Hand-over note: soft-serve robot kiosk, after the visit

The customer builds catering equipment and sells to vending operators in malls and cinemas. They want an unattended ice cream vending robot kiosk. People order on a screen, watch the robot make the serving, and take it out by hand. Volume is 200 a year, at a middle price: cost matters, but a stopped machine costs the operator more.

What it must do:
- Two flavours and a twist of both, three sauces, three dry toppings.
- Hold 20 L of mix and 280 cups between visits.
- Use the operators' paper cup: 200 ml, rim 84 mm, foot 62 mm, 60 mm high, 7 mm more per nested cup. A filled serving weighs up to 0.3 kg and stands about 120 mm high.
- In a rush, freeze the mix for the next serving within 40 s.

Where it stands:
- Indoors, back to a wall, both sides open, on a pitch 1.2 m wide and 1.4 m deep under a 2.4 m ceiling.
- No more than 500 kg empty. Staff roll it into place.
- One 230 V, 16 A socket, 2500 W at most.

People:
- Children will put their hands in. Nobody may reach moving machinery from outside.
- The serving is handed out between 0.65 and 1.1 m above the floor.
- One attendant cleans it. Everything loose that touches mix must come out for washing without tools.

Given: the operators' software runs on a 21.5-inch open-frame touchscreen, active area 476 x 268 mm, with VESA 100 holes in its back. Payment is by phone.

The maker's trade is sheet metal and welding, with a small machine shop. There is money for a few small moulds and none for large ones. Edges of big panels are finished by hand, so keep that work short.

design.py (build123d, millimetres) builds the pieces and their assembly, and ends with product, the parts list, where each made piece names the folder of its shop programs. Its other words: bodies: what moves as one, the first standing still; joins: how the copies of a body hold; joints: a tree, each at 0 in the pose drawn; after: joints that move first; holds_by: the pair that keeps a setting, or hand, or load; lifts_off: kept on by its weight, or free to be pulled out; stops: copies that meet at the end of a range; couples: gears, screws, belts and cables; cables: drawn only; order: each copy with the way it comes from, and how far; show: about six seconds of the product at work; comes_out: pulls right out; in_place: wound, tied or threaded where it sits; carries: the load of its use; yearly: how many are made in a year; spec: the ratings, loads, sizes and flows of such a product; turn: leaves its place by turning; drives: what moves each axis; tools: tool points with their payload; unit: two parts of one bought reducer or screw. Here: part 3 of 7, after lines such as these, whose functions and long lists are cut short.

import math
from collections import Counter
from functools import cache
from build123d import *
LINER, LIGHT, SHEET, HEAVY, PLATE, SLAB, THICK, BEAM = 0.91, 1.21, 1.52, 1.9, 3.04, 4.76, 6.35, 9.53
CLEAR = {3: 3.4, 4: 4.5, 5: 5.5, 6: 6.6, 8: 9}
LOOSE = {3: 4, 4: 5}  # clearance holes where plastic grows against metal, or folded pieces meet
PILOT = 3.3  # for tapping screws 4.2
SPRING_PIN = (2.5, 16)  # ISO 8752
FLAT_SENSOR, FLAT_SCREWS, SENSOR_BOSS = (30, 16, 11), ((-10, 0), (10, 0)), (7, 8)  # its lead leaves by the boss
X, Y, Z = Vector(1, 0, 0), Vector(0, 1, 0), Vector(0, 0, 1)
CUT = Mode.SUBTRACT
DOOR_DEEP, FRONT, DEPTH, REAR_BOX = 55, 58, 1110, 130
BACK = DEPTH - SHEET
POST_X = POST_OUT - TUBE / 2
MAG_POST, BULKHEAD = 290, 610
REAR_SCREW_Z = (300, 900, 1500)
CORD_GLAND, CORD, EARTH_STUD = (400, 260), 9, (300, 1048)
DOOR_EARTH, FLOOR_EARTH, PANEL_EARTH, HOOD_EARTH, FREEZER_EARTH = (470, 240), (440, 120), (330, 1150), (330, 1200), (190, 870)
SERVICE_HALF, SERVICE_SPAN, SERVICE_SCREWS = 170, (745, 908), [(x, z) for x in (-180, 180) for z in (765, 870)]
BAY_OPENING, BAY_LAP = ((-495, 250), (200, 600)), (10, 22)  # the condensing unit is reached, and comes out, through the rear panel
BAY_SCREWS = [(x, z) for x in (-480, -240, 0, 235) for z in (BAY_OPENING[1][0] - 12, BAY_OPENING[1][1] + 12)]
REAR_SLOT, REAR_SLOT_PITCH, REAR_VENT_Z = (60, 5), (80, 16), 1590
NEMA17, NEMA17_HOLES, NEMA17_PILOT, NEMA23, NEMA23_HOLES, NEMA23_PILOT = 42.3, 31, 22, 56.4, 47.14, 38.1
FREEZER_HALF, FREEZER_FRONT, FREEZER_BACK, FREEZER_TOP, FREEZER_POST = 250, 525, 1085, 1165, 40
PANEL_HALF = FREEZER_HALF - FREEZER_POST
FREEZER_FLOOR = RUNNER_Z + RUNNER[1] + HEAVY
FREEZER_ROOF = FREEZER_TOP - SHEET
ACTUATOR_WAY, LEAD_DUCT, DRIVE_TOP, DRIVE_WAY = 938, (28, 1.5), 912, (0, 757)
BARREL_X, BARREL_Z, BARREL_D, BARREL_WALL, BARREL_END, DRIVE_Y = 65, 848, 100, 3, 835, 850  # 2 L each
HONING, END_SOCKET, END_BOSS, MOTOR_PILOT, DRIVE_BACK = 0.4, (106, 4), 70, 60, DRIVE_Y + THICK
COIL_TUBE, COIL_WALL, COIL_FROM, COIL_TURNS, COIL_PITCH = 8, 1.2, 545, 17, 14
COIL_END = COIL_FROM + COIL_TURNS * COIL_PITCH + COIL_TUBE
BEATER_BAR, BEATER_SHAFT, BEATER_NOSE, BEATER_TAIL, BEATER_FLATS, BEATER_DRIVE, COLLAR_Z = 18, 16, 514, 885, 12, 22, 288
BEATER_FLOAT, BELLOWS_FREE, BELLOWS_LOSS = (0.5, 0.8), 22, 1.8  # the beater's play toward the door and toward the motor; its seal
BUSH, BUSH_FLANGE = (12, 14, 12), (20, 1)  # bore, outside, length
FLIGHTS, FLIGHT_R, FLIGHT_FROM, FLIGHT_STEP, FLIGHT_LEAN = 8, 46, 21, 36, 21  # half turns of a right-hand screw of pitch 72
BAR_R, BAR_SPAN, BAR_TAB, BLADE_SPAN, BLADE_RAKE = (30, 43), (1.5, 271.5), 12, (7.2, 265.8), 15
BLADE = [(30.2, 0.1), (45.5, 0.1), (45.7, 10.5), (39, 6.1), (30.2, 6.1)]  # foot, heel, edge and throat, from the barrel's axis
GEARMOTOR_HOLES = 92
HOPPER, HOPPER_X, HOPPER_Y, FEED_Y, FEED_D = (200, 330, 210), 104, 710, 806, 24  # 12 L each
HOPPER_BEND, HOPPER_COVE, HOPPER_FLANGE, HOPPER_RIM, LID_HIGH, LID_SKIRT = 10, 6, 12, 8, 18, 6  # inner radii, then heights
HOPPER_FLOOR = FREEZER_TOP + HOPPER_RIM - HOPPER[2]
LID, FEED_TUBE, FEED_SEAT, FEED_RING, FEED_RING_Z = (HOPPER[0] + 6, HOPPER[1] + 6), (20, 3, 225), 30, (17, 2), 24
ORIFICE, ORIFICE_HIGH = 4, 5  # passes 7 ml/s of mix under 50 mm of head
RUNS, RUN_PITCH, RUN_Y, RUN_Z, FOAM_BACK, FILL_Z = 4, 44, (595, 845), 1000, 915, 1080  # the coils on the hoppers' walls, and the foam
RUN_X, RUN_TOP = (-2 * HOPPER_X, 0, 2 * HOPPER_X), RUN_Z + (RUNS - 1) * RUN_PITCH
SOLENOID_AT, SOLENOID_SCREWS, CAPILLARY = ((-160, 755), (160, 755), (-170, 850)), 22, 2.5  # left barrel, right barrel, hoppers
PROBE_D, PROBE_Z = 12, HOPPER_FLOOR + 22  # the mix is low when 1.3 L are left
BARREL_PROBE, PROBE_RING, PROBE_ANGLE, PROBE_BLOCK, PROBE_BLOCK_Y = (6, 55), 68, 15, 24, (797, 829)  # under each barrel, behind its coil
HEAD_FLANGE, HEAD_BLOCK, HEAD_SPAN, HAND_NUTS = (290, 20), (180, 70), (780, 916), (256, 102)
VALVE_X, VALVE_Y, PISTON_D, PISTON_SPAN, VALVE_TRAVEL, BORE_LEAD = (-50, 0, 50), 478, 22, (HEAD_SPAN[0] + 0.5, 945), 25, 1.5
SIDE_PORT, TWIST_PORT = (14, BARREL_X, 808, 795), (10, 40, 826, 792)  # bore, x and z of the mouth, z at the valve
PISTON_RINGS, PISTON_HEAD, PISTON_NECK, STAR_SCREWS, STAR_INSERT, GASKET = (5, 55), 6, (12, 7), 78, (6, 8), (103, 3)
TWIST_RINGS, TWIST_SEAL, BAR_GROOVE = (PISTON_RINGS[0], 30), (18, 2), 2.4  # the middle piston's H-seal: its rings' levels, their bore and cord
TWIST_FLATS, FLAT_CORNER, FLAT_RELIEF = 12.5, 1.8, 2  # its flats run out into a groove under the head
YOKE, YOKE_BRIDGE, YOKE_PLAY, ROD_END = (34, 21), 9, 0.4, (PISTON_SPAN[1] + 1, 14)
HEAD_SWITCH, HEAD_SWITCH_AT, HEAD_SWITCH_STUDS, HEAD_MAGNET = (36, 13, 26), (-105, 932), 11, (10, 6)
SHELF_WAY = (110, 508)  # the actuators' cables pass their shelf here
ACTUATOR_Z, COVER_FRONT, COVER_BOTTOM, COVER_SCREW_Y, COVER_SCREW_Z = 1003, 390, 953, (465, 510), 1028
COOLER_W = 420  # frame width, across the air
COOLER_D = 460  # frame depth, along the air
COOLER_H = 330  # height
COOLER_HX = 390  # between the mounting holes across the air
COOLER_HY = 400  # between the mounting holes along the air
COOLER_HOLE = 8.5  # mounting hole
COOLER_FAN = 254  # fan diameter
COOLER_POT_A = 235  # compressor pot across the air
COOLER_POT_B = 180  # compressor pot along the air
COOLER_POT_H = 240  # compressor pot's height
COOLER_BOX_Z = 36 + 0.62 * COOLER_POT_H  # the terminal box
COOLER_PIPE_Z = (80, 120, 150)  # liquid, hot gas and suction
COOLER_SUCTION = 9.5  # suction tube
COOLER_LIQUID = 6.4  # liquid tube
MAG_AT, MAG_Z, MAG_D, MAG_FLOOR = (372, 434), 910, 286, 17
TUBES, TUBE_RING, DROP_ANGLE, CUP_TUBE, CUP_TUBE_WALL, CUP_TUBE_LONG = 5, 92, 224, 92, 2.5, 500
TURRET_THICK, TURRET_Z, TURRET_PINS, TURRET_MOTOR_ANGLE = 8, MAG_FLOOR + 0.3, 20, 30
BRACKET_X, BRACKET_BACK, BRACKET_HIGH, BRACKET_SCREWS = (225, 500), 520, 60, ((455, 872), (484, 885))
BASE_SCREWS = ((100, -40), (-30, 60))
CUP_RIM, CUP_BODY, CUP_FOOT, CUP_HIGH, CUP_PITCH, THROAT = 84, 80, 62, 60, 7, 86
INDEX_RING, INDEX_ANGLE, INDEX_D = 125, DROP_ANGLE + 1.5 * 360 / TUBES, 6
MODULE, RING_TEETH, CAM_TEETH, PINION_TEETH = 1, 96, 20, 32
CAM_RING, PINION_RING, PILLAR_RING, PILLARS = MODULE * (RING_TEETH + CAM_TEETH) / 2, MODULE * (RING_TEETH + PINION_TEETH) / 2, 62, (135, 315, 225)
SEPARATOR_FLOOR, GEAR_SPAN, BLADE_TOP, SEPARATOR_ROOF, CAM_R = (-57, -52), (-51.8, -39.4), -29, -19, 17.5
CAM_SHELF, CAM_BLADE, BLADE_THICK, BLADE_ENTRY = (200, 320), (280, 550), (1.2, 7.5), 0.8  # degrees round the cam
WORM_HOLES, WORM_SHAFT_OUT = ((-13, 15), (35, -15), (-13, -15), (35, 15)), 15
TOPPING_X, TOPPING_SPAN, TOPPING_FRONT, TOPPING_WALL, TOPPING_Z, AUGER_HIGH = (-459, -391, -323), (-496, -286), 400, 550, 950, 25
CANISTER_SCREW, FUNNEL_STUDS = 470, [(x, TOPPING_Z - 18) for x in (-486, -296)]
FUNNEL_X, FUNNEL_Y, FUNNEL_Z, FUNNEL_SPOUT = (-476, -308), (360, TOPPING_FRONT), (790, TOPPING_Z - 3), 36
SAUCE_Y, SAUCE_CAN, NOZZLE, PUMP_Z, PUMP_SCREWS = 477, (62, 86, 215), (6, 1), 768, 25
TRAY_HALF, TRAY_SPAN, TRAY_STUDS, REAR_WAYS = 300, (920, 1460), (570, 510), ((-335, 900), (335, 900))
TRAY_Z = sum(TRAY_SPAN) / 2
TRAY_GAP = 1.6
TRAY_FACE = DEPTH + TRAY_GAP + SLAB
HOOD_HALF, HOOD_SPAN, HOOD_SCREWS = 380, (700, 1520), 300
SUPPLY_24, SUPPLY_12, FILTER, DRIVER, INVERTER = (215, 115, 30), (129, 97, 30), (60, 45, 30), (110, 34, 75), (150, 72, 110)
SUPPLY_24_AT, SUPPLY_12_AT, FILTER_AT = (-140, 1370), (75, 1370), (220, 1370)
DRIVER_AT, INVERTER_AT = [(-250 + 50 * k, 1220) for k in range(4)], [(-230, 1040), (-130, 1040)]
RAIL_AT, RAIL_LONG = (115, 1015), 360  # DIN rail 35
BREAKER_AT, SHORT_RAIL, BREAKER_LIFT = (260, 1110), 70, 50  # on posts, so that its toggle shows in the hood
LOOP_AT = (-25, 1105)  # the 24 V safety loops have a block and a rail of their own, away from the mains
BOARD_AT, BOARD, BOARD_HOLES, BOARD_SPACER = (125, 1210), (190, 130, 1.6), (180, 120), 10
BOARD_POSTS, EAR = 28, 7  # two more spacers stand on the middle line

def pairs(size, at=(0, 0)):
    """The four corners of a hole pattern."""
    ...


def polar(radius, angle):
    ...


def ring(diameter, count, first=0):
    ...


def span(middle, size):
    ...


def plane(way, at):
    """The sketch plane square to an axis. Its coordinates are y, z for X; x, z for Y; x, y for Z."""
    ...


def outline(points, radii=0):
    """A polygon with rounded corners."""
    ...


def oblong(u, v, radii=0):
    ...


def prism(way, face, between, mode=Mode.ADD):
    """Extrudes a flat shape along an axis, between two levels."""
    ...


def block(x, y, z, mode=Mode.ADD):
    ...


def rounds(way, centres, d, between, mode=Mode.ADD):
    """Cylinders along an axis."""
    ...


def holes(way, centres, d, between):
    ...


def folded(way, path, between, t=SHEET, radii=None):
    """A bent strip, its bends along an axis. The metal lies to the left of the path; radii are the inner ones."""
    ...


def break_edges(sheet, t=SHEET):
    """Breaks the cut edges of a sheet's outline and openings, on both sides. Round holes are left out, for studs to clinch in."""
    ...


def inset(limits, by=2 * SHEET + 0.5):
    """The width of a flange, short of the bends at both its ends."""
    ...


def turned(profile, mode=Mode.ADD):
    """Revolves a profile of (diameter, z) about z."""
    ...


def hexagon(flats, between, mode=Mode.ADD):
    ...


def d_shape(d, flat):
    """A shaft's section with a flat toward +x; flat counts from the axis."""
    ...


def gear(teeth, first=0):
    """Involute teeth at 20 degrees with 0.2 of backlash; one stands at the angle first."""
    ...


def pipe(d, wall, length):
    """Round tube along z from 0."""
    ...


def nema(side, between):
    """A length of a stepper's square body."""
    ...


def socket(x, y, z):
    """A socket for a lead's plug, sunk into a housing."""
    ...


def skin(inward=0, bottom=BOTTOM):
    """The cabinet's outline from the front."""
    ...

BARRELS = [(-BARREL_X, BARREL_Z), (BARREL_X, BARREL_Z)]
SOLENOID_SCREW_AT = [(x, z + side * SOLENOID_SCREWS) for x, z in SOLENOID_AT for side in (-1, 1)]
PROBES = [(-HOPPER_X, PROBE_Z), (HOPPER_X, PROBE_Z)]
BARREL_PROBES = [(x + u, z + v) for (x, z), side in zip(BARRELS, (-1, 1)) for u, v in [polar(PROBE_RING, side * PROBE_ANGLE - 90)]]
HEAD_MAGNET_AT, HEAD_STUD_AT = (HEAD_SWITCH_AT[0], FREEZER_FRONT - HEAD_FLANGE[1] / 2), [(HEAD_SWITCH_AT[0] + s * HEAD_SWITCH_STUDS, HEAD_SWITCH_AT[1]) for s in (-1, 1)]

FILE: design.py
def make_freezer_top():
    wall = (FREEZER_ROOF, FREEZER_TOP)
    with BuildPart() as part:
        prism(Z, oblong((-FREEZER_HALF, FREEZER_HALF), (FREEZER_FRONT, FREEZER_BACK), 3), wall)
        for x in (-HOPPER_X, HOPPER_X):
            prism(Z, oblong(span(x, HOPPER[0] + 0.3), span(HOPPER_Y, HOPPER[1] + 0.3), HOPPER_COVE + LIGHT), wall, CUT)
    return part.part


def make_drive_plate():
    wall = (DRIVE_Y, DRIVE_BACK)
    with BuildPart() as part:
        block((SHEET - FREEZER_HALF, FREEZER_HALF - SHEET), wall, (FREEZER_FLOOR, DRIVE_TOP))
        holes(Y, BARRELS, END_BOSS + 0.4, wall)
        holes(Y, [DRIVE_WAY], 30, wall)
        holes(Y, [p for at in BARRELS for p in pairs((GEARMOTOR_HOLES, GEARMOTOR_HOLES), at)], 6, wall)
        holes(Y, SOLENOID_SCREW_AT, 4, wall)
        holes(Y, BARREL_PROBES, 8, wall)
    return part.part


def make_foam_wall():
    """It closes the cold box above the drive plate."""
    wall = (FOAM_BACK - SHEET, FOAM_BACK)
    with BuildPart() as part:
        folded(X, [(DRIVE_Y, DRIVE_TOP), (FOAM_BACK, DRIVE_TOP), (FOAM_BACK, FREEZER_ROOF)], (SHEET - FREEZER_HALF, FREEZER_HALF - SHEET))
        holes(Y, [(0, ACTUATOR_WAY)], 20, wall)
        holes(Y, [(-HOPPER_X, FILL_Z), (HOPPER_X, FILL_Z)], 24, wall)  # the foam is poured here, with the freezer on its face
        holes(Y, PROBES + [(RUN_X[0], RUN_TOP), (RUN_X[-1], RUN_Z)], PROBE_D + 0.2, wall)
    return part.part


def make_lead_duct():
    """The actuators' leads pass through the foam in it."""
    return pipe(*LEAD_DUCT, FOAM_BACK - SHEET - FREEZER_FRONT - PLATE)


def make_barrel():
    """Its bore is honed."""
    with BuildPart() as part:
        add(pipe(BARREL_D, BARREL_WALL, BARREL_END - FREEZER_FRONT))
        holes(Y, [(0, FEED_Y - FREEZER_FRONT)], FEED_D, (-BARREL_D, 0))
    return part.part


def make_barrel_end():
    """It takes the barrel in front and the gear motor's pilot behind, so both run true; the beater's seal runs on its flat face."""
    (d, deep), long, boss, bore, pilot = END_SOCKET, DRIVE_Y - BARREL_END, DRIVE_BACK - BARREL_END, BEATER_SHAFT + 2, MOTOR_PILOT + 0.05
    with BuildPart() as part:
        turned([(bore, 0), (BARREL_D + 0.2, 0), (BARREL_D + 0.2, -deep), (d, -deep), (d, long), (END_BOSS, long), (END_BOSS, boss - 0.5), (END_BOSS - 1, boss),
                (pilot + 1, boss), (pilot, boss - 0.5), (pilot, boss - 6), (bore, boss - 6)])
    return part.part


def make_probe_block():
    """Welded under a barrel, it brings the wall's temperature to the probe. It is built from the barrel's axis, toward +x."""
    (front, back), (d, long) = PROBE_BLOCK_Y, BARREL_PROBE
    with BuildPart() as part:
        block((BARREL_D / 2, BARREL_D / 2 + PROBE_BLOCK), (front, back), span(0, BEAM))
        holes(Y, [(PROBE_RING, 0)], d + 0.1, (DRIVE_BACK - long - 1, back))
    return part.part


def make_barrel_probe():
    """It screws in through the drive plate, and comes out behind the service cover."""
    d, long = BARREL_PROBE
    with BuildPart() as part:
        turned([(0, -long), (d - 2, -long), (d, 1 - long), (d, -THICK), (8, -THICK), (8, 20), (0, 20)])
        hexagon(12, (0, 6))
    return part.part


def make_shaft_seal():
    """A bellows that grips the shaft behind the collar and comes out with the beater; it presses its lip on the barrel's end, and the mix helps it.
    Free, it is 22 long in a room of 19. The beater's float (0.5), the barrel's length (0.5), the collar's place (0.3) and a worn bush (0.5) can take
    1.8 of that squeeze; it is drawn with the 1.2 that are left at the worst."""
    bore, lip = BEATER_SHAFT - 0.6, BELLOWS_FREE - BELLOWS_LOSS
    with BuildPart() as part:
        turned([(bore, 0), (26, 0), (26, 4), (36, 9), (29, 13.5), (38, lip), (31, lip), (22, 13.5), (29, 9), (22, 5.5), (bore, 5.5)])
    return part.part


def helix(radius, pitch, turns, d, bore=0):
    """A wound rod or tube, starting at +x on z = 0."""
    with BuildPart() as part:
        with BuildLine() as path:
            Helix(pitch, pitch * turns, radius)
        with BuildSketch(Plane.XZ), Locations((radius, 0)):
            Circle(d / 2)
            if bore:
                Circle(bore / 2, mode=CUT)
        sweep(path=path.line, is_frenet=True)
    return part.part


def make_evaporator_coil():
    return helix((BARREL_D + COIL_TUBE) / 2, COIL_PITCH, COIL_TURNS, COIL_TUBE, COIL_TUBE - 2 * COIL_WALL)


def hopper_form(wall=LIGHT, extra=0):
    """A hopper's outside, or without its wall the inside."""
    (w, long, deep), inward = HOPPER, LIGHT - wall
    with BuildPart() as part:
        prism(X, oblong(span(0, long - 2 * inward), (inward, deep + extra), (HOPPER_BEND + wall, HOPPER_BEND + wall, 0, 0)), span(0, w - 2 * inward))
        sides = part.faces().filter_by(Axis.X).edges()
        fillet(sides - sides.group_by(Axis.Z)[-1], HOPPER_COVE + wall)
    return part.part


def make_hopper_trough(side):
    """Front, floor and back of a hopper. Its rim stands above the freezer's top, so that spills run off outside."""
    w, long, deep = HOPPER
    with BuildPart() as part:
        folded(X, [(-long / 2, deep), (-long / 2, 0), (long / 2, 0), (long / 2, deep)], span(0, w - 2 * HOPPER_FLANGE), LIGHT, [HOPPER_BEND] * 2)
        holes(Z, [(side * (BARREL_X - HOPPER_X), FEED_Y - HOPPER_Y)], FEED_D + 0.3, (0, LIGHT))
        holes(Y, [(0, PROBE_Z - HOPPER_FLOOR)], PROBE_D + 0.2, (long / 2 - LIGHT, long / 2))
    return part.part


def make_hopper_side():
    """Flanged on three sides: every corner of the hopper is coved, and its seams are butt welds on the flat, ground flush."""
    (w, long, deep), outside, inside = HOPPER, hopper_form(), hopper_form(wall=0)
    with BuildPart() as part:
        add(outside)
        add(inside, mode=CUT)
        block((w / 2 - HOPPER_FLANGE, w / 2), span(0, long), (0, deep - 0.2), Mode.INTERSECT)  # the lid rests on the trough's ends
    return part.part


FEED_FROM = BARREL_Z + BARREL_D / 2 - BARREL_WALL + 0.5
NECK_LONG = HOPPER_FLOOR + LIGHT - FEED_FROM

def make_feed_neck():
    """It ends flush with the hopper's floor: with the feed tube pulled out, the hopper drains through it at full bore."""
    bore, seat = FEED_TUBE[0] + 0.2, NECK_LONG - FEED_SEAT
    with BuildPart() as part:
        turned([(16, 0), (FEED_D, 0), (FEED_D, NECK_LONG), (bore + 1.4, NECK_LONG), (bore, NECK_LONG - 2), (bore, seat), (16, seat)])
    return part.part


def make_feed_tube():
    """It stands up out of the mix: mix runs in through the orifice, and air through the top. It pulls out for washing."""
    (d, wall, long), (low, high) = FEED_TUBE, span(FEED_RING_Z, 2.7)
    bore = d - 2 * wall
    with BuildPart() as part:
        turned([(bore, 0), (d - 2, 0), (d, 1), (d, low), (FEED_RING[0], low), (FEED_RING[0], high), (d, high), (d, long), (bore, long)])
        holes(Y, [(0, FEED_SEAT + ORIFICE_HIGH)], ORIFICE, (-d, 0))
    return part.part


def make_hopper_coil():
    """A serpentine for a hopper's wall, both its ends toward the rear. Mix that the walls cool sinks, so all of it circulates."""
    with BuildPart() as part:
        with BuildLine() as path:
            for k in range(RUNS):
                x, (start, end) = k * RUN_PITCH, RUN_Y[::1 if k % 2 else -1]
                Line((x, start), (x, end))
                if k < RUNS - 1:
                    ThreePointArc((x, end), (x + RUN_PITCH / 2, end + math.copysign(RUN_PITCH / 2, end - start)), (x + RUN_PITCH, end))
        with BuildSketch(plane(Y, RUN_Y[1])):
            Circle(COIL_TUBE / 2)
            Circle(COIL_TUBE / 2 - COIL_WALL, mode=CUT)
        sweep(path=path.wires()[0])
    return part.part


def make_insulation():  # the coils lie in plain pockets
    """One block of foam fills the cold box round barrels and hoppers."""
    front, back, half, ledge = FREEZER_FRONT + PLATE, FOAM_BACK - SHEET, FREEZER_HALF - SHEET, DRIVE_TOP + SHEET
    hopper = hopper_form()
    with BuildPart() as part:
        prism(X, outline([(front, FREEZER_FLOOR), (DRIVE_Y, FREEZER_FLOOR), (DRIVE_Y, ledge), (back, ledge), (back, FREEZER_ROOF), (front, FREEZER_ROOF)], [0, 0, 0, SHEET, 0, 0]), (-half, half))
        for side in (-1, 1):
            block((side * PANEL_HALF, side * half), (front, FREEZER_FRONT + FREEZER_POST), (FREEZER_FLOOR, FREEZER_ROOF), CUT)
            add(Pos(side * HOPPER_X, HOPPER_Y, HOPPER_FLOOR) * hopper, mode=CUT)
        with Locations(*PROBE_BLOCKS):
            block((0, BARREL_D / 2 + PROBE_BLOCK), PROBE_BLOCK_Y, span(0, BEAM), CUT)
        holes(Y, BARREL_PROBES, BARREL_PROBE[0], (PROBE_BLOCK_Y[1], DRIVE_Y))
        for x in RUN_X:
            block(span(x, COIL_TUBE), inset(RUN_Y, -(RUN_PITCH + COIL_TUBE) / 2), inset((RUN_Z, RUN_TOP), -COIL_TUBE / 2), CUT)
        holes(Y, BARRELS, BARREL_D, (front, DRIVE_Y))
        holes(Y, BARRELS, BARREL_D + 2 * COIL_TUBE, (COIL_FROM, COIL_END))
        holes(Y, BARRELS, END_SOCKET[0], (BARREL_END - END_SOCKET[1], DRIVE_Y))
        holes(Y, [(0, ACTUATOR_WAY)], LEAD_DUCT[0], (front, back))
        holes(Y, PROBES, PROBE_D, (HOPPER_Y, back))
        holes(Z, [(x, FEED_Y) for x, _ in BARRELS], FEED_D, (BARREL_Z, HOPPER_FLOOR))
    return part.part


def make_hopper_probe():  # its insert is screwed in after the sleeve is welded; both are drawn as one
    """Built from the hopper's rear wall outward. Its tip stands in the mix and reads both level and temperature."""
    out = FOAM_BACK - HOPPER_Y - HOPPER[1] / 2 + 3
    with BuildPart() as part:
        turned([(0, -20), (4, -20), (6, -18), (6, -LIGHT), (PROBE_D, -LIGHT), (PROBE_D, out), (18, out), (18, out + 22), (0, out + 22)])
    return part.part


def make_solenoid_valve():
    """On its bracket; the liquid runs along y."""
    with BuildPart() as part:
        prism(Z, oblong(span(0, 2 * SOLENOID_SCREWS + 14), (-12, 12), 4), (0, 2))
        block((-12, 12), (-15, 15), (2, 26))
        rounds(Z, [(0, 0)], 30, (26, 64))
        rounds(Y, [(0, 14)], 8, (-32, 32))
        holes(Z, [(-SOLENOID_SCREWS, 0), (SOLENOID_SCREWS, 0)], CLEAR[4], (0, 2))
    return part.part


def make_hopper_lid():
    """Its skirt reaches down round the hopper's rim, which places it and sheds what drips."""
    x, y, high = span(0, LID[0]), span(0, LID[1]), LID_HIGH
    with BuildPart() as part:
        folded(Y, [(x[1], 0), (x[1], high), (x[0], high), (x[0], 0)], inset(y))
        folded(X, [(y[1], 0), (y[1], high), (y[0], high), (y[0], 0)], inset(x))
    return part.part


def make_lid_liner():
    """The lid's second wall rests on the hopper's rim; the still air above it insulates the mix."""
    with BuildPart() as part:
        prism(Z, oblong(span(0, LID[0] - 2 * SHEET), span(0, LID[1] - 2 * SHEET), 2), (LID_SKIRT, LID_SKIRT + LINER))
    return part.part


def make_knob(d, high, thread):
    with BuildPart() as part:
        turned([(0, 0), (0.62 * d, 0), (0.62 * d, 0.45 * high), (d, 0.55 * high), (d, high - 2), (d - 4, high), (0, high)])
        holes(Z, ring(d + 2, 8), 4.5, (0, high))
        holes(Z, [(0, 0)], thread, (0, high - 4))
    return part.part


def make_beater_shaft():
    """Built along z from the barrel's mouth; the nose runs in the dispensing door's bush, and a shoulder places the collar."""
    nose, tail, d, journal, shoulder = BEATER_NOSE - FREEZER_FRONT, BEATER_TAIL - FREEZER_FRONT, BEATER_SHAFT, BUSH[0] - 0.08, BUSH_FLANGE[1] + BEATER_FLOAT[0]
    with BuildPart() as part:
        turned([(0, nose), (journal - 2, nose), (journal, nose + 1), (journal, shoulder), (BEATER_BAR, shoulder), (BEATER_BAR, COLLAR_Z), (d, COLLAR_Z), (d, tail - 1.5), (d - 2, tail), (0, tail)])
        block((BEATER_FLATS / 2, d), (-d, d), (tail - BEATER_DRIVE, tail), CUT)
        block((-BEATER_FLATS / 2, -d), (-d, d), (tail - BEATER_DRIVE, tail), CUT)
    return part.part


def make_front_bush():
    """It slips out of the door for washing, and is the part that wears."""
    (bore, d, long), (flange, thick) = BUSH, BUSH_FLANGE
    with BuildPart() as part:
        turned([(bore, thick - long), (d - 1, thick - long), (d, thick - long + 0.8), (d, 0), (flange, 0), (flange, thick), (bore + 0.6, thick), (bore, thick - 0.3)])
    return part.part


def make_beater_collar():
    return pipe(28, (28 - BEATER_SHAFT - 0.1) / 2, PLATE)


def make_flight():
    """Half a turn of the screw that presses the ice cream forward: it is cut flat, and welded on the shaft leaning about x. Bar and blade lie in its notch."""
    lean, skew = math.cos(math.radians(FLIGHT_LEAN)), PLATE / 2 * math.sin(math.radians(FLIGHT_LEAN))
    tip, back, front, seat = (FLIGHT_R - skew) / lean, -(PLATE + skew) / lean, (BLADE[-1][1] + 0.2 + skew) / lean, BEATER_BAR + 0.1
    with BuildSketch() as shape:
        with BuildLine():
            ThreePointArc((0, -tip), (FLIGHT_R, 0), (0, tip))
            Line((0, tip), (0, -tip))
        make_face()
        SlotOverall((seat + 2 * skew) / lean, seat, rotation=90, mode=CUT)
        add(outline([(BAR_R[0], back), (FLIGHT_R + 2, back), (FLIGHT_R + 2, front + 8), (BLADE[-2][0] - 1, front), (BAR_R[0], front)]), mode=CUT)
    with BuildPart() as part:
        prism(Z, shape.sketch, span(0, PLATE))
    return part.part


def make_blade_bar():
    """It backs a blade from end to end, and its tabs keep the blade in line; four flights carry it."""
    first, last = BAR_SPAN
    with BuildPart() as part:
        folded(X, [(BAR_TAB, last), (-PLATE, last), (-PLATE, first), (BAR_TAB, first)], BAR_R, PLATE)
    return part.part


def make_scraper():
    """It floats in the flights' notches and moves toward +y: the ice cream presses on its bevel and holds its edge against the barrel."""
    (first, last), wide = BLADE_SPAN, 12
    rake = wide * math.tan(math.radians(BLADE_RAKE))  # its ends are sawn aslant, to clear the bar's bends
    with BuildPart() as part:
        prism(Z, outline(BLADE), (first - rake, last + rake))
        prism(X, outline([(0, first), (wide, first - rake), (wide, last + rake), (0, last)]), (0, BARREL_D), Mode.INTERSECT)
    return part.part


def make_gearmotor():
    with BuildPart() as part:
        prism(Z, oblong(span(0, 115), span(0, 115), 10), (0, 10))
        turned([(0, -4), (MOTOR_PILOT, -4), (MOTOR_PILOT, 10), (104, 10), (104, 80), (98, 80), (98, 88), (108, 88), (108, 195), (90, 210), (0, 210)])
        holes(Z, [(0, 0)], 35.1, (-4, 50))
        block(span(0, 6), (15, 60), (-4, 3), CUT)  # what a worn seal lets by runs down this groove into the pan
        holes(Z, pairs((GEARMOTOR_HOLES, GEARMOTOR_HOLES)), CLEAR[6], (0, 10))
        socket((-14, 14), (-8, 8), (200, 210))
    return part.part


def make_gearmotor_output():
    floor = BEATER_TAIL - DRIVE_BACK + BEATER_FLOAT[1]
    with BuildPart() as part:
        rounds(Z, [(0, 0)], 35, (-3, 49.95))
        holes(Z, [(0, 0)], BEATER_SHAFT + 0.05, (-3, floor))
        for side in (-1, 1):
            block((side * (BEATER_FLATS / 2 + 0.05), side * 12), (-9, 9), (floor - 21, floor))
    return part.part


# Bore, mouth and end of each port. The side ports leave the barrels at their lowest line and fall, so that a barrel drains dry.
PORTS = [(d, (side * x, FREEZER_FRONT, high), (side * valve, VALVE_Y, low)) for (d, x, high, low), valve in ((SIDE_PORT, VALVE_X[2]), (TWIST_PORT, VALVE_X[1])) for side in (-1, 1)]


def make_dispensing_door():
    """Its bores and the ports' edges are polished."""
    face, (bore, cord) = FREEZER_FRONT, GASKET
    with BuildSketch() as grooves:
        with Locations(*BARRELS):
            Circle((bore + cord) / 2 + 2)
            Circle((bore + cord) / 2 - 2, mode=CUT)
    with BuildPart() as part:
        prism(Y, oblong(span(0, HEAD_FLANGE[0]), HEAD_SPAN, 12), (face - HEAD_FLANGE[1], face))
        block(span(0, HEAD_BLOCK[0]), (face - HEAD_BLOCK[1], face), HEAD_SPAN)
        prism(Y, grooves.sketch, (face - 0.8 * cord, face), CUT)
        holes(Y, pairs(HAND_NUTS, (0, BARREL_Z)), CLEAR[8] + 0.5, (face - HEAD_FLANGE[1], face))
        holes(Y, BARRELS, BUSH[1] + 0.1, (BEATER_NOSE - 2, face))
        holes(Z, [(x, VALVE_Y) for x in VALVE_X], PISTON_D, HEAD_SPAN)
        with Locations(*[(x, VALVE_Y, HEAD_SPAN[1] - BORE_LEAD / 2) for x in VALVE_X]):  # lead-ins for the pistons' rings
            Cone(PISTON_D / 2, PISTON_D / 2 + BORE_LEAD, BORE_LEAD, mode=CUT)
        for d, mouth, end in PORTS:
            way = Vector(mouth) - Vector(end)
            with Locations(Plane(end, z_dir=way)):
                Cylinder(d / 2, way.length + 8, align=(Align.CENTER, Align.CENTER, Align.MIN), mode=CUT)
        holes(Z, [(s * STAR_SCREWS, VALVE_Y) for s in (-1, 1)], STAR_INSERT[0] + 0.1, (HEAD_SPAN[0], HEAD_SPAN[0] + STAR_INSERT[1]))
        holes(Z, [HEAD_MAGNET_AT], HEAD_MAGNET[0] + 0.1, (HEAD_SPAN[1] - HEAD_MAGNET[1], HEAD_SPAN[1]))
    return part.part


def make_star_plate():
    star = outline([polar(10 if k % 2 else 5, 30 * k) for k in range(12)], 0.8)
    with BuildPart() as part:
        prism(Z, oblong(span(0, 2 * STAR_SCREWS + 18), (-18, 18), 6), (-SHEET, 0))
        for x in VALVE_X:
            prism(Z, Pos(x, 0) * star, (-SHEET, 0), CUT)
        holes(Z, [(s * STAR_SCREWS, 0) for s in (-1, 1)], CLEAR[4], (-SHEET, 0))
    return part.part


def make_piston():
    """Shut, its nose stands on the star plate's level and has pushed the spout empty. Its head slides into the yoke from the front."""
    d, long, (neck, neck_long) = PISTON_D - 0.15, PISTON_SPAN[1] - PISTON_SPAN[0], PISTON_NECK
    grooves = [(PISTON_D - 3.3, *span(z, 2.6)) for z in PISTON_RINGS] + [(neck, long - PISTON_HEAD - neck_long, long - PISTON_HEAD)]
    with BuildPart() as part:
        turned([(0, 0), (d - 1, 0), (d, 0.5), *[p for root, low, high in grooves for p in ((d, low), (root, low), (root, high), (d, high))], (d, long - 1), (d - 2, long), (0, long)])
    return part.part


def make_twist_piston():
    """Both barrels open into the middle bore. The bars of its H-seal stand between their ports, and two flats in the yoke's slot keep them there."""
    d, root, long, (neck, neck_long) = PISTON_D - 0.15, PISTON_D - 3.3, PISTON_SPAN[1] - PISTON_SPAN[0], PISTON_NECK
    head = long - PISTON_HEAD
    grooves = [(root, *span(z, 2.6)) for z in (*TWIST_RINGS, PISTON_RINGS[1])] + [(neck, head - FLAT_RELIEF, head)]
    with BuildPart() as part:
        turned([(0, 0), (d - 1, 0), (d, 0.5), *[p for floor, low, high in grooves for p in ((d, low), (floor, low), (floor, high), (d, high))], (d, long - 1), (d - 2, long), (0, long)])
        for side in SIDES:
            block(span(0, BAR_GROOVE), (side * root / 2, side * d), TWIST_RINGS, CUT)
            prism(Y, oblong(sorted((side * TWIST_FLATS / 2, side * d)), (head - neck_long, head), FLAT_CORNER), (-d, d), CUT)
    return part.part


def make_twist_seal():
    """Two rings and two bars, moulded as one; built from the piston's nose."""
    bore, cord = TWIST_SEAL
    with BuildPart() as part:
        with Locations(*[(0, 0, z) for z in TWIST_RINGS]):
            Torus((bore + cord) / 2, cord / 2)
        rounds(Z, ring(bore + cord, 2, 90), cord, TWIST_RINGS)
    return part.part


def make_valve_yoke():
    """Its T-slot is open to the front, so the dispensing door comes off and goes on with its pistons, without power or tools. Built from the piston's top."""
    (wide, high), under = YOKE, -PISTON_HEAD - YOKE_PLAY
    with BuildPart() as part:
        prism(Y, oblong(span(0, wide), (YOKE_BRIDGE - high, YOKE_BRIDGE), 3), span(0, BEAM))
        prism(Y, oblong(span(0, PISTON_D + 2), (under, 0), 1), span(0, BEAM), CUT)
        block(span(0, PISTON_NECK[0] + 1.5), span(0, BEAM), (-high, under), CUT)
        holes(Z, [(0, 0)], 4, (0, YOKE_BRIDGE))
    return part.part


def make_actuator():
    with BuildPart() as part:
        nema(NEMA17, (0, 70))
        rounds(Z, [(0, 0)], NEMA17_PILOT, (-2, 0))
        holes(Z, [(0, 0)], 8.1, (-2, 8))
        holes(Z, [(0, 0)], 12.2, (7, 12 + VALVE_TRAVEL))
        holes(Z, pairs((NEMA17_HOLES, NEMA17_HOLES)), 3, (0, 5.5))
        socket((-8, 8), (-3, 3), (64, 70))
    return part.part


def make_actuator_rod():
    """It doesn't turn; the yoke is set on its threaded end and locked by a nut."""
    tip, shoulder = ROD_END[0] - ACTUATOR_Z, sum(ROD_END) - ACTUATOR_Z
    with BuildPart() as part:
        turned([(0, tip), (3.2, tip), (4, tip + 0.4), (4, shoulder), (8, shoulder), (8, 7), (12, 7), (12, 12), (0, 12)])
    return part.part


def make_head_switch():
    """It senses the magnet in the dispensing door, 3 below it: with that door off, the beaters have no power, whatever the service key does."""
    wide, deep, high = HEAD_SWITCH
    with BuildPart() as part:
        prism(Y, oblong(span(0, wide), span(0, high), 2), (-deep, 0))
        rounds(X, [(-deep / 2, 6)], SENSOR_BOSS[0], (wide / 2, wide / 2 + SENSOR_BOSS[1]))
        holes(Y, [(s * HEAD_SWITCH_STUDS, 0) for s in (-1, 1)], 4.5, (-deep, 0))
        holes(Y, [(s * HEAD_SWITCH_STUDS, 0) for s in (-1, 1)], 6, (-1.5, 0))
    return part.part


def make_head_magnet():
    with BuildPart() as part:
        rounds(Z, [(0, 0)], HEAD_MAGNET[0], (-HEAD_MAGNET[1], 0))
    return part.part


def make_actuator_shelf():
    half, wall = PANEL_HALF - SHEET, (ACTUATOR_Z - PLATE, ACTUATOR_Z)
    with BuildPart() as part:
        folded(Y, [(-half, COVER_SCREW_Z + 12), (-half, wall[0]), (half, wall[0]), (half, COVER_SCREW_Z + 12)], (VALVE_Y - 26, FREEZER_FRONT), PLATE)
        holes(Z, [(x, VALVE_Y) for x in VALVE_X], NEMA17_PILOT + 0.3, wall)
        holes(Z, [p for x in VALVE_X for p in pairs((NEMA17_HOLES, NEMA17_HOLES), (x, VALVE_Y))[:2]], CLEAR[3], wall)
        holes(Z, [SHELF_WAY], 20, wall)
        holes(X, [(y, COVER_SCREW_Z) for y in COVER_SCREW_Y], 3, (-half, half))
    return part.part


def make_head_cover():
    with BuildPart() as part:
        folded(Z, [(-PANEL_HALF, FREEZER_FRONT), (-PANEL_HALF, COVER_FRONT), (PANEL_HALF, COVER_FRONT), (PANEL_HALF, FREEZER_FRONT)], (COVER_BOTTOM, FREEZER_TOP - 3.5))
        folded(X, [(FREEZER_FRONT, FREEZER_TOP), (COVER_FRONT, FREEZER_TOP), (COVER_FRONT, FREEZER_TOP - 20)], inset((-PANEL_HALF, PANEL_HALF)))
        holes(X, [(y, COVER_SCREW_Z) for y in COVER_SCREW_Y], LOOSE[3], (-PANEL_HALF, PANEL_HALF))
    return part.part


def cooler_pipe(points, d):
    with BuildPart() as pipe:
        with BuildLine() as path:
            FilletPolyline(*points, radius=12)
        with BuildSketch(Plane(path.line @ 0, z_dir=path.line % 0)):
            Circle(d / 2)
        sweep(path=path.line)
    return pipe.part


def make_condensing_unit_frame():
    low = (Align.CENTER, Align.MIN, Align.MIN)
    front, mid = -COOLER_D / 2, COOLER_H / 2 + 10  # the air inlet; the fan's height
    with BuildPart() as frame:
        with Locations((0, front, 18)):  # a folded tray on two feet
            Box(COOLER_W - 60, COOLER_D, 2, align=low)
        with Locations((COOLER_W / 2 - 31, front, 0), (31 - COOLER_W / 2, front, 0)):
            Box(2, COOLER_D, 20, align=low)
        with Locations((COOLER_W / 2 - 16, front, 0), (16 - COOLER_W / 2, front, 0)):
            Box(32, COOLER_D, 2, align=low)
        with GridLocations(COOLER_HX, COOLER_HY, 2, 2):
            Cylinder(COOLER_HOLE / 2, 10, mode=Mode.SUBTRACT)
        with Locations((0, front + 8, 20)):  # the condenser's fins
            Box(COOLER_W - 80, 60, COOLER_H - 20, align=low)
        with Locations((0, front + 8, mid)):
            with GridLocations(6, 1, int((COOLER_W - 90) / 6), 1):
                Box(3, 8, COOLER_H - 30, mode=Mode.SUBTRACT)
        with Locations(*[Location((s * (COOLER_W / 2 - 40), front + y, z), (90, 0, 0)) for s in (-1, 1) for y in (24, 52) for z in range(55, int(COOLER_H) - 20, 50)]):
            Torus(12.5, 4.7)  # the tube's return bends
        with Locations((0, front + 68, 20)):  # the fan's shroud
            Box(COOLER_W - 80, 20, COOLER_H - 20, align=low)
        with Locations((0, front + 68, 21.5)):
            Box(COOLER_W - 83, 18.5, COOLER_H - 23, align=low, mode=Mode.SUBTRACT)
        with Locations(Location((0, front + 100.5, mid), (90, 0, 0))):
            Cylinder(COOLER_FAN / 2 + 5.5, 28)
            Cylinder(COOLER_FAN / 2 + 4, 32, mode=Mode.SUBTRACT)
        for d in range(262, 80, -20):  # the fan's guard
            rounds(Y, [(0, mid)], d + 4, (front + 115, front + 117))
            holes(Y, [(0, mid)], d, (front + 115, front + 117))
        with Locations(Location((0, front + 116, mid), (0, 45, 0)), Location((0, front + 116, mid), (0, -45, 0))):  # the motor's bracket
            Box(COOLER_FAN + 10, 3, 14)
        with Locations(Location((0, front + 137, mid), (90, 0, 0))):  # the fan's motor and shaft
            Cylinder(38, 45)
        with Locations(Location((0, front + 102, mid), (90, 0, 0))):
            Cylinder(3, 30)
    return frame.part


def make_condensing_unit_fan():
    with BuildPart() as fan:
        with PolarLocations(0, 5):
            with Locations(Location((COOLER_FAN / 4 + 8, 0, 0), (32, 0, 0))):
                Box(COOLER_FAN / 2 - 16, COOLER_FAN * 0.2, 1.5)
        Cylinder(COOLER_FAN / 2, 40, mode=Mode.INTERSECT)
        Cylinder(24, 22)
        Cylinder(3.1, 60, mode=Mode.SUBTRACT)
    return Part() + Location((0, 100 - COOLER_D / 2, COOLER_H / 2 + 10), (90, 0, 0)) * fan.part


def make_condensing_unit_compressor():
    with BuildPart() as compressor:
        y = 172 - COOLER_D / 2 + COOLER_POT_B / 2
        with BuildSketch(Plane((0, y, 36))):
            Ellipse(COOLER_POT_A / 2, COOLER_POT_B / 2)
        extrude(amount=COOLER_POT_H)
        fillet(compressor.edges().group_by(Axis.Z)[0] + compressor.edges().group_by(Axis.Z)[-1], 0.18 * COOLER_POT_B)
        with BuildSketch(Plane((0, y, 36 + 0.4 * COOLER_POT_H))):  # the weld between the two shells
            Ellipse(COOLER_POT_A / 2 + 3, COOLER_POT_B / 2 + 3)
        extrude(amount=5)
        with Locations((0, y, 34.5)):  # the foot plate on four rubber feet
            Box(COOLER_POT_A - 10, COOLER_POT_B - 10, 3)
        with Locations((0, y, 29)):
            with GridLocations(COOLER_POT_A - 32, COOLER_POT_B - 32, 2, 2):
                Cylinder(10, 18)
        with Locations((0, y + COOLER_POT_B / 2 + 6, COOLER_BOX_Z)):  # the terminal box
            Box(62, 40, 56)
        fillet(compressor.faces().sort_by(Axis.Y)[-1].edges(), 4)
    return compressor.part


def make_condensing_unit_pipes():
    side, pot, back = COOLER_W / 2 - 13, 172 - COOLER_D / 2 + COOLER_POT_B / 2, COOLER_D / 2
    liquid, hot, suction = COOLER_PIPE_Z
    with BuildPart() as pipes:
        add(cooler_pipe([(-COOLER_POT_A / 2, pot, hot), (-side, pot, hot), (-side, 38 - COOLER_D / 2, hot), (40 - COOLER_W / 2, 38 - COOLER_D / 2, hot)], COOLER_LIQUID))  # hot gas to the condenser
        add(cooler_pipe([(40 - COOLER_W / 2, 38 - COOLER_D / 2, liquid), (-side, 38 - COOLER_D / 2, liquid), (-side, back, liquid)], COOLER_LIQUID))  # liquid out, through the drier
        with Locations(Location((-side, pot - 20, liquid), (90, 0, 0))):
            Cylinder(10, 90)
        add(cooler_pipe([(COOLER_POT_A / 2, pot, suction), (side, pot, suction), (side, back, suction)], COOLER_SUCTION))  # suction in
    return pipes.part


# ================================================================ Cup magazine
DROP, INDEX_AT, MAGNET_AT = polar(TUBE_RING, DROP_ANGLE), polar(INDEX_RING, INDEX_ANGLE), ring(2 * INDEX_RING, TUBES, INDEX_ANGLE)
PILLAR_AT = [polar(PILLAR_RING, a) for a in PILLARS]
SEPARATOR_SCREWS = [(DROP[0] + x, DROP[1] + y) for x, y in PILLAR_AT[:2]]
TURRET_MOTOR_SCREWS = [tuple(Vector(p).rotate(Axis.Z, TURRET_MOTOR_ANGLE))[:2] for p in WORM_HOLES[:2]]
SEPARATOR_MOTOR_SCREWS = [tuple(Vector(PINION_RING + x, y).rotate(Axis.Z, 45))[:2] for x, y in WORM_HOLES[:2]]


def make_magazine_bracket():
    x, y, wall = [v - MAG_AT[0] for v in BRACKET_X], (MAG_POST - MAG_AT[1], BRACKET_BACK - MAG_AT[1]), (-SHEET, 0)
    with BuildPart() as part:
        folded(Y, [(x[1], -BRACKET_HIGH), (x[1], 0), (x[0], 0), (x[0], -BRACKET_HIGH)], inset(y))
        folded(X, [(y[1], -BRACKET_HIGH), (y[1], 0), (y[0], 0), (y[0], -BRACKET_HIGH)], inset(x))
        holes(Z, [DROP], THROAT + 2, wall)
        holes(Z, [(0, 0)], 14, wall)
        holes(Z, [INDEX_AT], INDEX_D + 2, wall)
        holes(Z, SEPARATOR_SCREWS + TURRET_MOTOR_SCREWS + list(BASE_SCREWS), CLEAR[4], wall)
        holes(Y, [(u - MAG_AT[0], v - MAG_Z) for u, v in BRACKET_SCREWS], PILOT, (y[0], y[0] + SHEET))
    return part.part


def make_magazine_base():
    height = (0, MAG_FLOOR)
    with BuildPart() as part:
        rounds(Z, [(0, 0)], MAG_D, height)
        holes(Z, [DROP], THROAT + 2, height)
        holes(Z, [(0, 0)], 30, height)
        holes(Z, TURRET_MOTOR_SCREWS, 8.5, height)
        holes(Z, [INDEX_AT], INDEX_D, height)
        holes(Z, SEPARATOR_SCREWS + list(BASE_SCREWS), 4, height)
    return part.part


def make_turret_plate(driven):
    with BuildPart() as part:
        rounds(Z, [(0, 0)], MAG_D, (0, TURRET_THICK))
        holes(Z, ring(2 * TUBE_RING, TUBES, DROP_ANGLE), CUP_TUBE + 0.2, (0, TURRET_THICK))  # cut to the lot of tube in hand
        if driven:
            holes(Z, [(0, 0)], 12.2, (0, TURRET_THICK))
            holes(Z, MAGNET_AT, INDEX_D + 0.1, (0, TURRET_THICK))
            holes(Z, ring(TURRET_PINS, 3, 60 + TURRET_MOTOR_ANGLE), SPRING_PIN[0] + 0.2, (0, TURRET_THICK))
        else:
            holes(Z, [(0, 0)], 50, (0, TURRET_THICK))
    return part.part


def make_cup_tube():
    return pipe(CUP_TUBE, CUP_TUBE_WALL, CUP_TUBE_LONG)


def make_index_sensor():
    with BuildPart() as part:
        rounds(Z, [(0, 0)], INDEX_D, (-14, MAG_FLOOR - 0.5))
    return part.part


def make_index_magnet():
    with BuildPart() as part:
        rounds(Z, [(0, 0)], INDEX_D, (0, TURRET_THICK))
    return part.part


def make_turret_hub():
    """The turret rests on it and is taken along by three pins; it lifts off for loading and washing."""
    with BuildPart() as part:
        turned([(8.6, 2), (27, 2), (28, 2.5), (28, TURRET_Z), (12, TURRET_Z), (12, TURRET_Z + 4.5), (11, TURRET_Z + 5), (8, TURRET_Z + 5), (8, 2.3)])
        holes(Z, ring(TURRET_PINS, 3, 60), SPRING_PIN[0], (2, TURRET_Z))
        holes(X, [(0, 8)], 4, (0, 14))
    return part.part


def rims(count, low):
    """The rolled rims of nested cups, as points of a profile."""
    return [(d, low + k * CUP_PITCH + z) for k in range(count) for d, z in ((CUP_BODY, 0), (CUP_RIM, 0), (CUP_RIM, 2.5), (CUP_BODY, 3))]


def make_cup_stack(count):  # one solid of rims, without the lowest cup's body
    top = (count - 1) * CUP_PITCH + 3
    with BuildPart() as part:
        turned([(0, 0), *rims(count, 0)[1:], (CUP_BODY - 1, top), (CUP_FOOT, top - CUP_HIGH + 5), (0, top - CUP_HIGH + 5)])
    return part.part


def make_cup_nest():
    """The lowest cups of the stack, which hang in the separator."""
    with BuildPart() as part:
        turned([(0, BLADE_TOP - CUP_HIGH), (CUP_FOOT, BLADE_TOP - CUP_HIGH), *rims(7, BLADE_TOP), (CUP_BODY, MAG_FLOOR), (0, MAG_FLOOR)])
    return part.part


def make_separator_floor():
    low, high = SEPARATOR_FLOOR
    with BuildPart() as part:
        prism(Z, oblong((-70, 70), (-70, 70), 30), SEPARATOR_FLOOR)
        prism(Z, Rot(0, 0, 45) * oblong((0, PINION_RING + 43), (-23, 23), 6), SEPARATOR_FLOOR)
        rounds(Z, [(0, 0)], THROAT + 3, (high, GEAR_SPAN[1]))  # the ring gear runs on this collar
        rounds(Z, ring(2 * CAM_RING, 4), 8, (high, high + 10))
        holes(Z, [(0, 0)], THROAT, (low, 0))
        holes(Z, [polar(PINION_RING, 45)], 13.5, SEPARATOR_FLOOR)
        holes(Z, PILLAR_AT + SEPARATOR_MOTOR_SCREWS, CLEAR[4], SEPARATOR_FLOOR)
        holes(Z, SEPARATOR_MOTOR_SCREWS, 8.4, (high - 2.5, high))
    return part.part


def make_separator_housing():
    roof, floor = (SEPARATOR_ROOF, -SHEET), SEPARATOR_FLOOR[1]
    with BuildPart() as part:
        rounds(Z, [(0, 0)], THROAT + 8, roof)
        for angle in (0, 45, 90, 180, 270, *PILLARS):
            prism(Z, Rot(0, 0, angle) * oblong((THROAT / 2, PILLAR_RING + 5.5), (-6.5, 6.5), (0, 6, 6, 0)), roof)
        rounds(Z, PILLAR_AT, 10, (floor, roof[0]))
        rounds(Z, [polar(PILLAR_RING, 45)], 10, (GEAR_SPAN[1] + 0.4, roof[0]))  # keeps the pinion on its shaft
        rounds(Z, PILLAR_AT[2:], 4.2, (floor - 4, floor))
        holes(Z, [(0, 0)], THROAT, roof)
        holes(Z, ring(2 * CAM_RING, 4), 6.3, roof)
        holes(Z, PILLAR_AT[:2], CLEAR[4], (floor, 0))
    return part.part


def make_ring_gear():
    with BuildPart() as part:
        prism(Z, gear(RING_TEETH), GEAR_SPAN)
        holes(Z, [(0, 0)], THROAT + 3.4, GEAR_SPAN)
    return part.part


def make_separator_cam():
    """Pinion, shelf and helical blade; the cup lies toward -x, and the cam turns clockwise. The stack drops from the blade's end on to the shelf;
    the blade enters under the second rim and takes the stack; the shelf ends, and the thickening blade pushes the lowest cup off."""
    low, hub, shelf, steps = GEAR_SPAN[0], GEAR_SPAN[1] + 0.4, BLADE_TOP - CUP_PITCH + BLADE_ENTRY, 15  # the hubs hold the ring gear down
    between = lambda ends, k: ends[0] + (ends[1] - ends[0]) * k / steps
    with BuildPart() as part:
        prism(Z, gear(CAM_TEETH, 180 / CAM_TEETH), (low, hub))
        turned([(0, hub), (22, hub), (22, SEPARATOR_ROOF - 0.3), (6, SEPARATOR_ROOF - 0.3), (6, SEPARATOR_ROOF + 7), (0, SEPARATOR_ROOF + 7)])
        with BuildSketch(Plane.XZ.rotated((0, 0, CAM_SHELF[0]))):
            add(oblong((10, CAM_R), (shelf - 2, shelf)))
        revolve(axis=Axis.Z, revolution_arc=CAM_SHELF[1] - CAM_SHELF[0])
        for k in range(steps + 1):
            with BuildSketch(Plane.XZ.rotated((0, 0, between(CAM_BLADE, k)))):
                add(oblong((10, CAM_R), (BLADE_TOP - between(BLADE_THICK, k), BLADE_TOP)))
        loft(ruled=True)
        holes(Z, [(0, 0)], 8.3, (low, low + 11))
    return part.part


def make_separator_pinion():
    """Its blind D-bore sits on the end of the motor's shaft."""
    with BuildPart() as part:
        prism(Z, gear(PINION_TEETH, 180 / PINION_TEETH), (GEAR_SPAN[0] + 0.4, GEAR_SPAN[1]))
        prism(Z, d_shape(8.2, 3.1), (GEAR_SPAN[0], SEPARATOR_FLOOR[0] + WORM_SHAFT_OUT), CUT)
    return part.part


# ================================================================ Toppings and sauces
AUGER_Z = TOPPING_Z + AUGER_HIGH
AUGER_SCREWS = [(x - v, AUGER_Z - u) for x in TOPPING_X for u, v in WORM_HOLES[:2]]


def make_topping_shelf():
    under = TOPPING_Z - 32
    with BuildPart() as part:
        folded(X, [(TOPPING_FRONT + HEAVY, under), (TOPPING_FRONT + HEAVY, TOPPING_Z - HEAVY), (TOPPING_WALL - 20, TOPPING_Z - HEAVY)], TOPPING_SPAN, HEAVY)
        holes(Z, [(x, CANISTER_SCREW) for x in TOPPING_X], CLEAR[5], (under, TOPPING_Z))
        holes(Y, FUNNEL_STUDS, 4, (TOPPING_FRONT, TOPPING_FRONT + HEAVY))
    return part.part


def make_auger_wall():
    wall = (TOPPING_WALL, TOPPING_WALL + HEAVY)
    with BuildPart() as part:
        block(TOPPING_SPAN, wall, (AUGER_Z - 45, AUGER_Z + 60))
        holes(Y, [(x, AUGER_Z) for x in TOPPING_X], 14, wall)
        holes(Y, AUGER_SCREWS, CLEAR[4], wall)
    return part.part


def make_topping_cheek():
    with BuildPart() as part:
        prism(X, outline([(TOPPING_FRONT, TOPPING_Z - 34), (BULKHEAD, TOPPING_Z - 80), (BULKHEAD, TOPPING_Z + 110), (TOPPING_WALL - 10, TOPPING_Z + 110), (TOPPING_FRONT, TOPPING_Z + 12)], [3, 0, 0, 3, 3]), (0, HEAVY))
    return part.part

def make_canister():
    """Auger canister, built about the auger's axis from the motor's wall, its spout toward -y."""
    long, wall = TOPPING_WALL - TOPPING_FRONT, 2
    shape = lambda t: outline([(t - 18, t - 18), (18 - t, t - 18), (32 - t, 40), (32 - t, 245 - t), (t - 32, 245 - t), (t - 32, 40)], 4)
    with BuildPart() as part:
        prism(Y, shape(0), (2 - long, -4))
        block((-16, 16), (2 - long, -4), (-AUGER_HIGH, -17))
        rounds(Y, [(0, 0)], 32, (-long - 34, 2 - long))
        prism(Y, shape(wall), (2 + wall - long, -4 - wall), CUT)
        block((-26, 26), (8 - long, -10), (240, 245), CUT)  # filling mouth
        holes(Y, [(0, 0)], 28, (-long - 32, 10 - long))
        holes(Z, [(0, -long - 20)], 22, (-20, 0))
        holes(Y, [(0, 0)], 16.1, (-10, 0))
        holes(Z, [(0, CANISTER_SCREW - TOPPING_WALL)], 5, (-AUGER_HIGH, -18))
    return part.part


def make_canister_lid():
    with BuildPart() as part:
        prism(Z, oblong((-32, 32), (2 + TOPPING_FRONT - TOPPING_WALL, -4), 2), (245, 248))
    return part.part


def make_auger():  # its flight is drawn as slanted discs
    long = TOPPING_WALL - TOPPING_FRONT
    with BuildPart() as part:
        turned([(0, 3), (16, 3), (16, 6.05), (22, 6.05), (22, 18), (9, 18), (9, long + 8), (0, long + 8)])
        with Locations(*[Pos(0, 0, z) * Rot(20, 0, 0) for z in range(28, long + 1, 20)]):
            Cylinder(13, 2)
        prism(Z, d_shape(8.1, 3.05), (3, 15), CUT)
    return part.part


FUNNEL_FALL = Vector(FUNNEL_X[1] - FUNNEL_SPOUT - FUNNEL_X[0], 0, FUNNEL_Z[0] - FUNNEL_Z[1])  # 50 degrees


def under_slide(z):
    """The edge of the funnel's cheeks, just outside its slide."""
    return FUNNEL_X[0] - 4 + FUNNEL_FALL.X * (z - FUNNEL_Z[1]) / FUNNEL_FALL.Z, z


def make_funnel_front():
    (left, right), (front, back), (low, high) = FUNNEL_X, FUNNEL_Y, FUNNEL_Z
    with BuildPart() as part:
        folded(Z, [(left, front), (right, front), (right, back - SHEET)], FUNNEL_Z)
        prism(Y, outline([under_slide(high), (left - 4, low), under_slide(low)]), (front, front + SHEET), CUT)
    return part.part


def make_funnel_back():
    """Its ears hang on two studs; with the knurled nuts off, the funnel comes away for washing."""
    (low, high), right, (first, last), ear, wall = FUNNEL_Z, FUNNEL_X[1], inset(TOPPING_SPAN, 1), FUNNEL_STUDS[0][1] - 12, (FUNNEL_Y[1] - SHEET, FUNNEL_Y[1])
    with BuildPart() as part:
        prism(Y, outline([(first, high), (first, ear), under_slide(ear), under_slide(low), (right, low), (right, ear), (last, ear), (last, high)], [4, 4, 4, 0, 0, 2, 4, 4]), wall)
        holes(Y, FUNNEL_STUDS, LOOSE[4], wall)
    return part.part


def make_funnel_slide():
    with BuildPart() as part:
        block((0, FUNNEL_FALL.length), (SHEET, FUNNEL_Y[1] - FUNNEL_Y[0] - SHEET), (0, SHEET))
    return part.part


def make_nozzle():
    return pipe(*NOZZLE, 32)


def make_pump():
    """Peristaltic pump: head toward +z, motor through the wall."""
    with BuildPart() as part:
        prism(Z, oblong(span(0, 2 * PUMP_SCREWS + 12), (-19, 19), 8), (0, 3))
        turned([(0, -42), (27.5, -42), (27.5, 0), (38, 0), (38, 22), (34, 24), (0, 24)])
        rounds(Y, [(-9, 13), (9, 13)], 5, (-26, -10))
        holes(Z, [(-PUMP_SCREWS, 0), (PUMP_SCREWS, 0)], 4.5, (0, 3))
    return part.part


# ================================================================ Electrics
def ears(size):
    return [(s * (size[0] / 2 + EAR), 0) for s in (-1, 1)]


def on_tray(at, size, upright=False):
    """A unit's two screws, as x and z."""
    return [(at[0] + u * (not upright), at[1] + u * upright) for u, _ in ears(size)]


UNIT_SCREWS = [*on_tray(SUPPLY_24_AT, SUPPLY_24), *on_tray(SUPPLY_12_AT, SUPPLY_12), *on_tray(FILTER_AT, FILTER),
               *[p for at in DRIVER_AT for p in on_tray(at, DRIVER, True)], *[p for at in INVERTER_AT for p in on_tray(at, INVERTER, True)]]
RAIL_SCREW_AT, BREAKER_POSTS, LOOP_SCREW_AT = ([(x + s * (long / 2 - 8), z) for s in (-1, 1)] for (x, z), long in ((RAIL_AT, RAIL_LONG), (BREAKER_AT, SHORT_RAIL), (LOOP_AT, SHORT_RAIL)))
HOOD_SCREW_AT = [(x, z) for x in (-HOOD_SCREWS, HOOD_SCREWS) for z in (HOOD_SPAN[0] - 14, HOOD_SPAN[1] + 14)]


def rear_vents(levels, columns, rows):
    with BuildSketch() as vents:
        with Locations(*[(0, z) for z in levels]), GridLocations(*REAR_SLOT_PITCH, columns, rows):
            SlotOverall(*REAR_SLOT)
    return vents.sketch


def make_rear_panel(brushed=True):
    wall = (BACK, DEPTH)
    with BuildPart() as part:
        prism(Y, skin(), wall)
        prism(Y, rear_vents([REAR_VENT_Z], 6, 3), wall, CUT)
        holes(Y, [(s * POST_X, z) for s in (-1, 1) for z in REAR_SCREW_Z], 5, wall)
        holes(Y, REAR_WAYS, 50, wall)
        holes(Y, [CORD_GLAND], 24, wall)
        holes(Y, HOOD_SCREW_AT + SERVICE_SCREWS + BAY_SCREWS, PILOT, wall)
        prism(Y, oblong(*BAY_OPENING, 8), wall, CUT)
        prism(Y, oblong(span(0, 2 * SERVICE_HALF), SERVICE_SPAN, 8), wall, CUT)
        holes(Y, pairs(TRAY_STUDS, (0, TRAY_Z)) + [PANEL_EARTH], 6, wall)
        if brushed:
            break_edges(part)
    return part.part


def make_service_cover():
    """The beaters' gear motors and the solenoid valves come out behind it. Air passes its slots, rises over the motors and leaves at the rear panel's top."""
    wall = (DEPTH, DEPTH + SHEET)
    with BuildPart() as part:
        prism(Y, oblong(span(0, 2 * SERVICE_HALF + 40), inset(SERVICE_SPAN, -10), 6), wall)
        prism(Y, rear_vents([sum(SERVICE_SPAN) / 2], 4, 6), wall, CUT)
        holes(Y, SERVICE_SCREWS, LOOSE[4], wall)
    return part.part


def make_bay_cover(brushed=True):
    """Behind it the condensing unit is cleaned, charged and changed, with the rear panel and its wiring left in place."""
    wall = (DEPTH, DEPTH + LINER)
    with BuildPart() as part:
        prism(Y, oblong(*[inset(limits, -lap) for limits, lap in zip(BAY_OPENING, BAY_LAP)], 6), wall)
        holes(Y, BAY_SCREWS, LOOSE[4], wall)
        if brushed:
            break_edges(part, LINER)
    return part.part


def board_screws(at=(0, 0)):
    return pairs(BOARD_HOLES, at) + [(at[0], at[1] + side * BOARD_POSTS) for side in (-1, 1)]


def make_electrical_tray():
    wall = (DEPTH + TRAY_GAP, TRAY_FACE)
    with BuildPart() as part:
        prism(Y, oblong((-TRAY_HALF, TRAY_HALF), TRAY_SPAN, 5), wall)
        holes(Y, pairs(TRAY_STUDS, (0, TRAY_Z)), CLEAR[6], wall)
        holes(Y, UNIT_SCREWS + RAIL_SCREW_AT + LOOP_SCREW_AT + BREAKER_POSTS, 4, wall)
        holes(Y, board_screws(BOARD_AT), 3, wall)
    return part.part


def make_electrical_hood(brushed=True):
    (low, high), out = HOOD_SPAN, DEPTH + REAR_BOX
    with BuildPart() as part:
        folded(X, [(DEPTH + SHEET, low - 25), (DEPTH + SHEET, low), (out, low), (out, high), (DEPTH + SHEET, high), (DEPTH + SHEET, high + 25)], inset((-HOOD_HALF, HOOD_HALF)))
        folded(Z, [(HOOD_HALF, DEPTH), (HOOD_HALF, out), (-HOOD_HALF, out), (-HOOD_HALF, DEPTH)], inset(HOOD_SPAN))
        prism(Y, rear_vents(inset(HOOD_SPAN, 70), 6, 3), (out - SHEET, out), CUT)
        prism(Y, oblong(span(BREAKER_AT[0], 39), span(BREAKER_AT[1], 46), 1), (out - SHEET, out), CUT)
        holes(Y, HOOD_SCREW_AT, 5, (DEPTH, DEPTH + SHEET))
        holes(Y, [HOOD_EARTH], 6, (out - SHEET, out))
        if brushed:
            break_edges(part)
    return part.part


def make_unit(size, terminals):
    """An enclosed supply, filter or driver with two ears, cooling slots and a row of terminals."""
    long, wide, high = size
    with BuildPart() as part:
        block(span(0, long), span(0, wide), (0, high))
        prism(Z, oblong(span(0, long + 4 * EAR), span(0, min(wide, 30)), 4), (0, 3))
        holes(Z, ears(size), CLEAR[4], (0, 3))
        block(span(0, long - 8), (-wide / 2, 10 - wide / 2), (high - 8, high), CUT)
        rounds(Z, [((k + 0.5 - terminals / 2) * 8, 5 - wide / 2) for k in range(terminals)], 5, (high - 8, high - 5))
        with Locations((0, 5, high)), GridLocations(12, 0, int(long / 15), 1):
            Box(4, wide - 20, 2, mode=CUT)
    return part.part


def make_din_rail(long):
    with BuildPart() as part:
        prism(X, outline([(-17.5, 7.5), (-17.5, 6.5), (-13.5, 6.5), (-13.5, 0), (13.5, 0), (13.5, 6.5), (17.5, 6.5), (17.5, 7.5), (12.5, 7.5), (12.5, 1), (-12.5, 1), (-12.5, 7.5)]), span(0, long))
        block(span(0, long), (-12.5, 12.5), (0, 3))
        holes(Z, [(s * (long / 2 - 8), 0) for s in (-1, 1)], CLEAR[4], (0, 3))
    return part.part
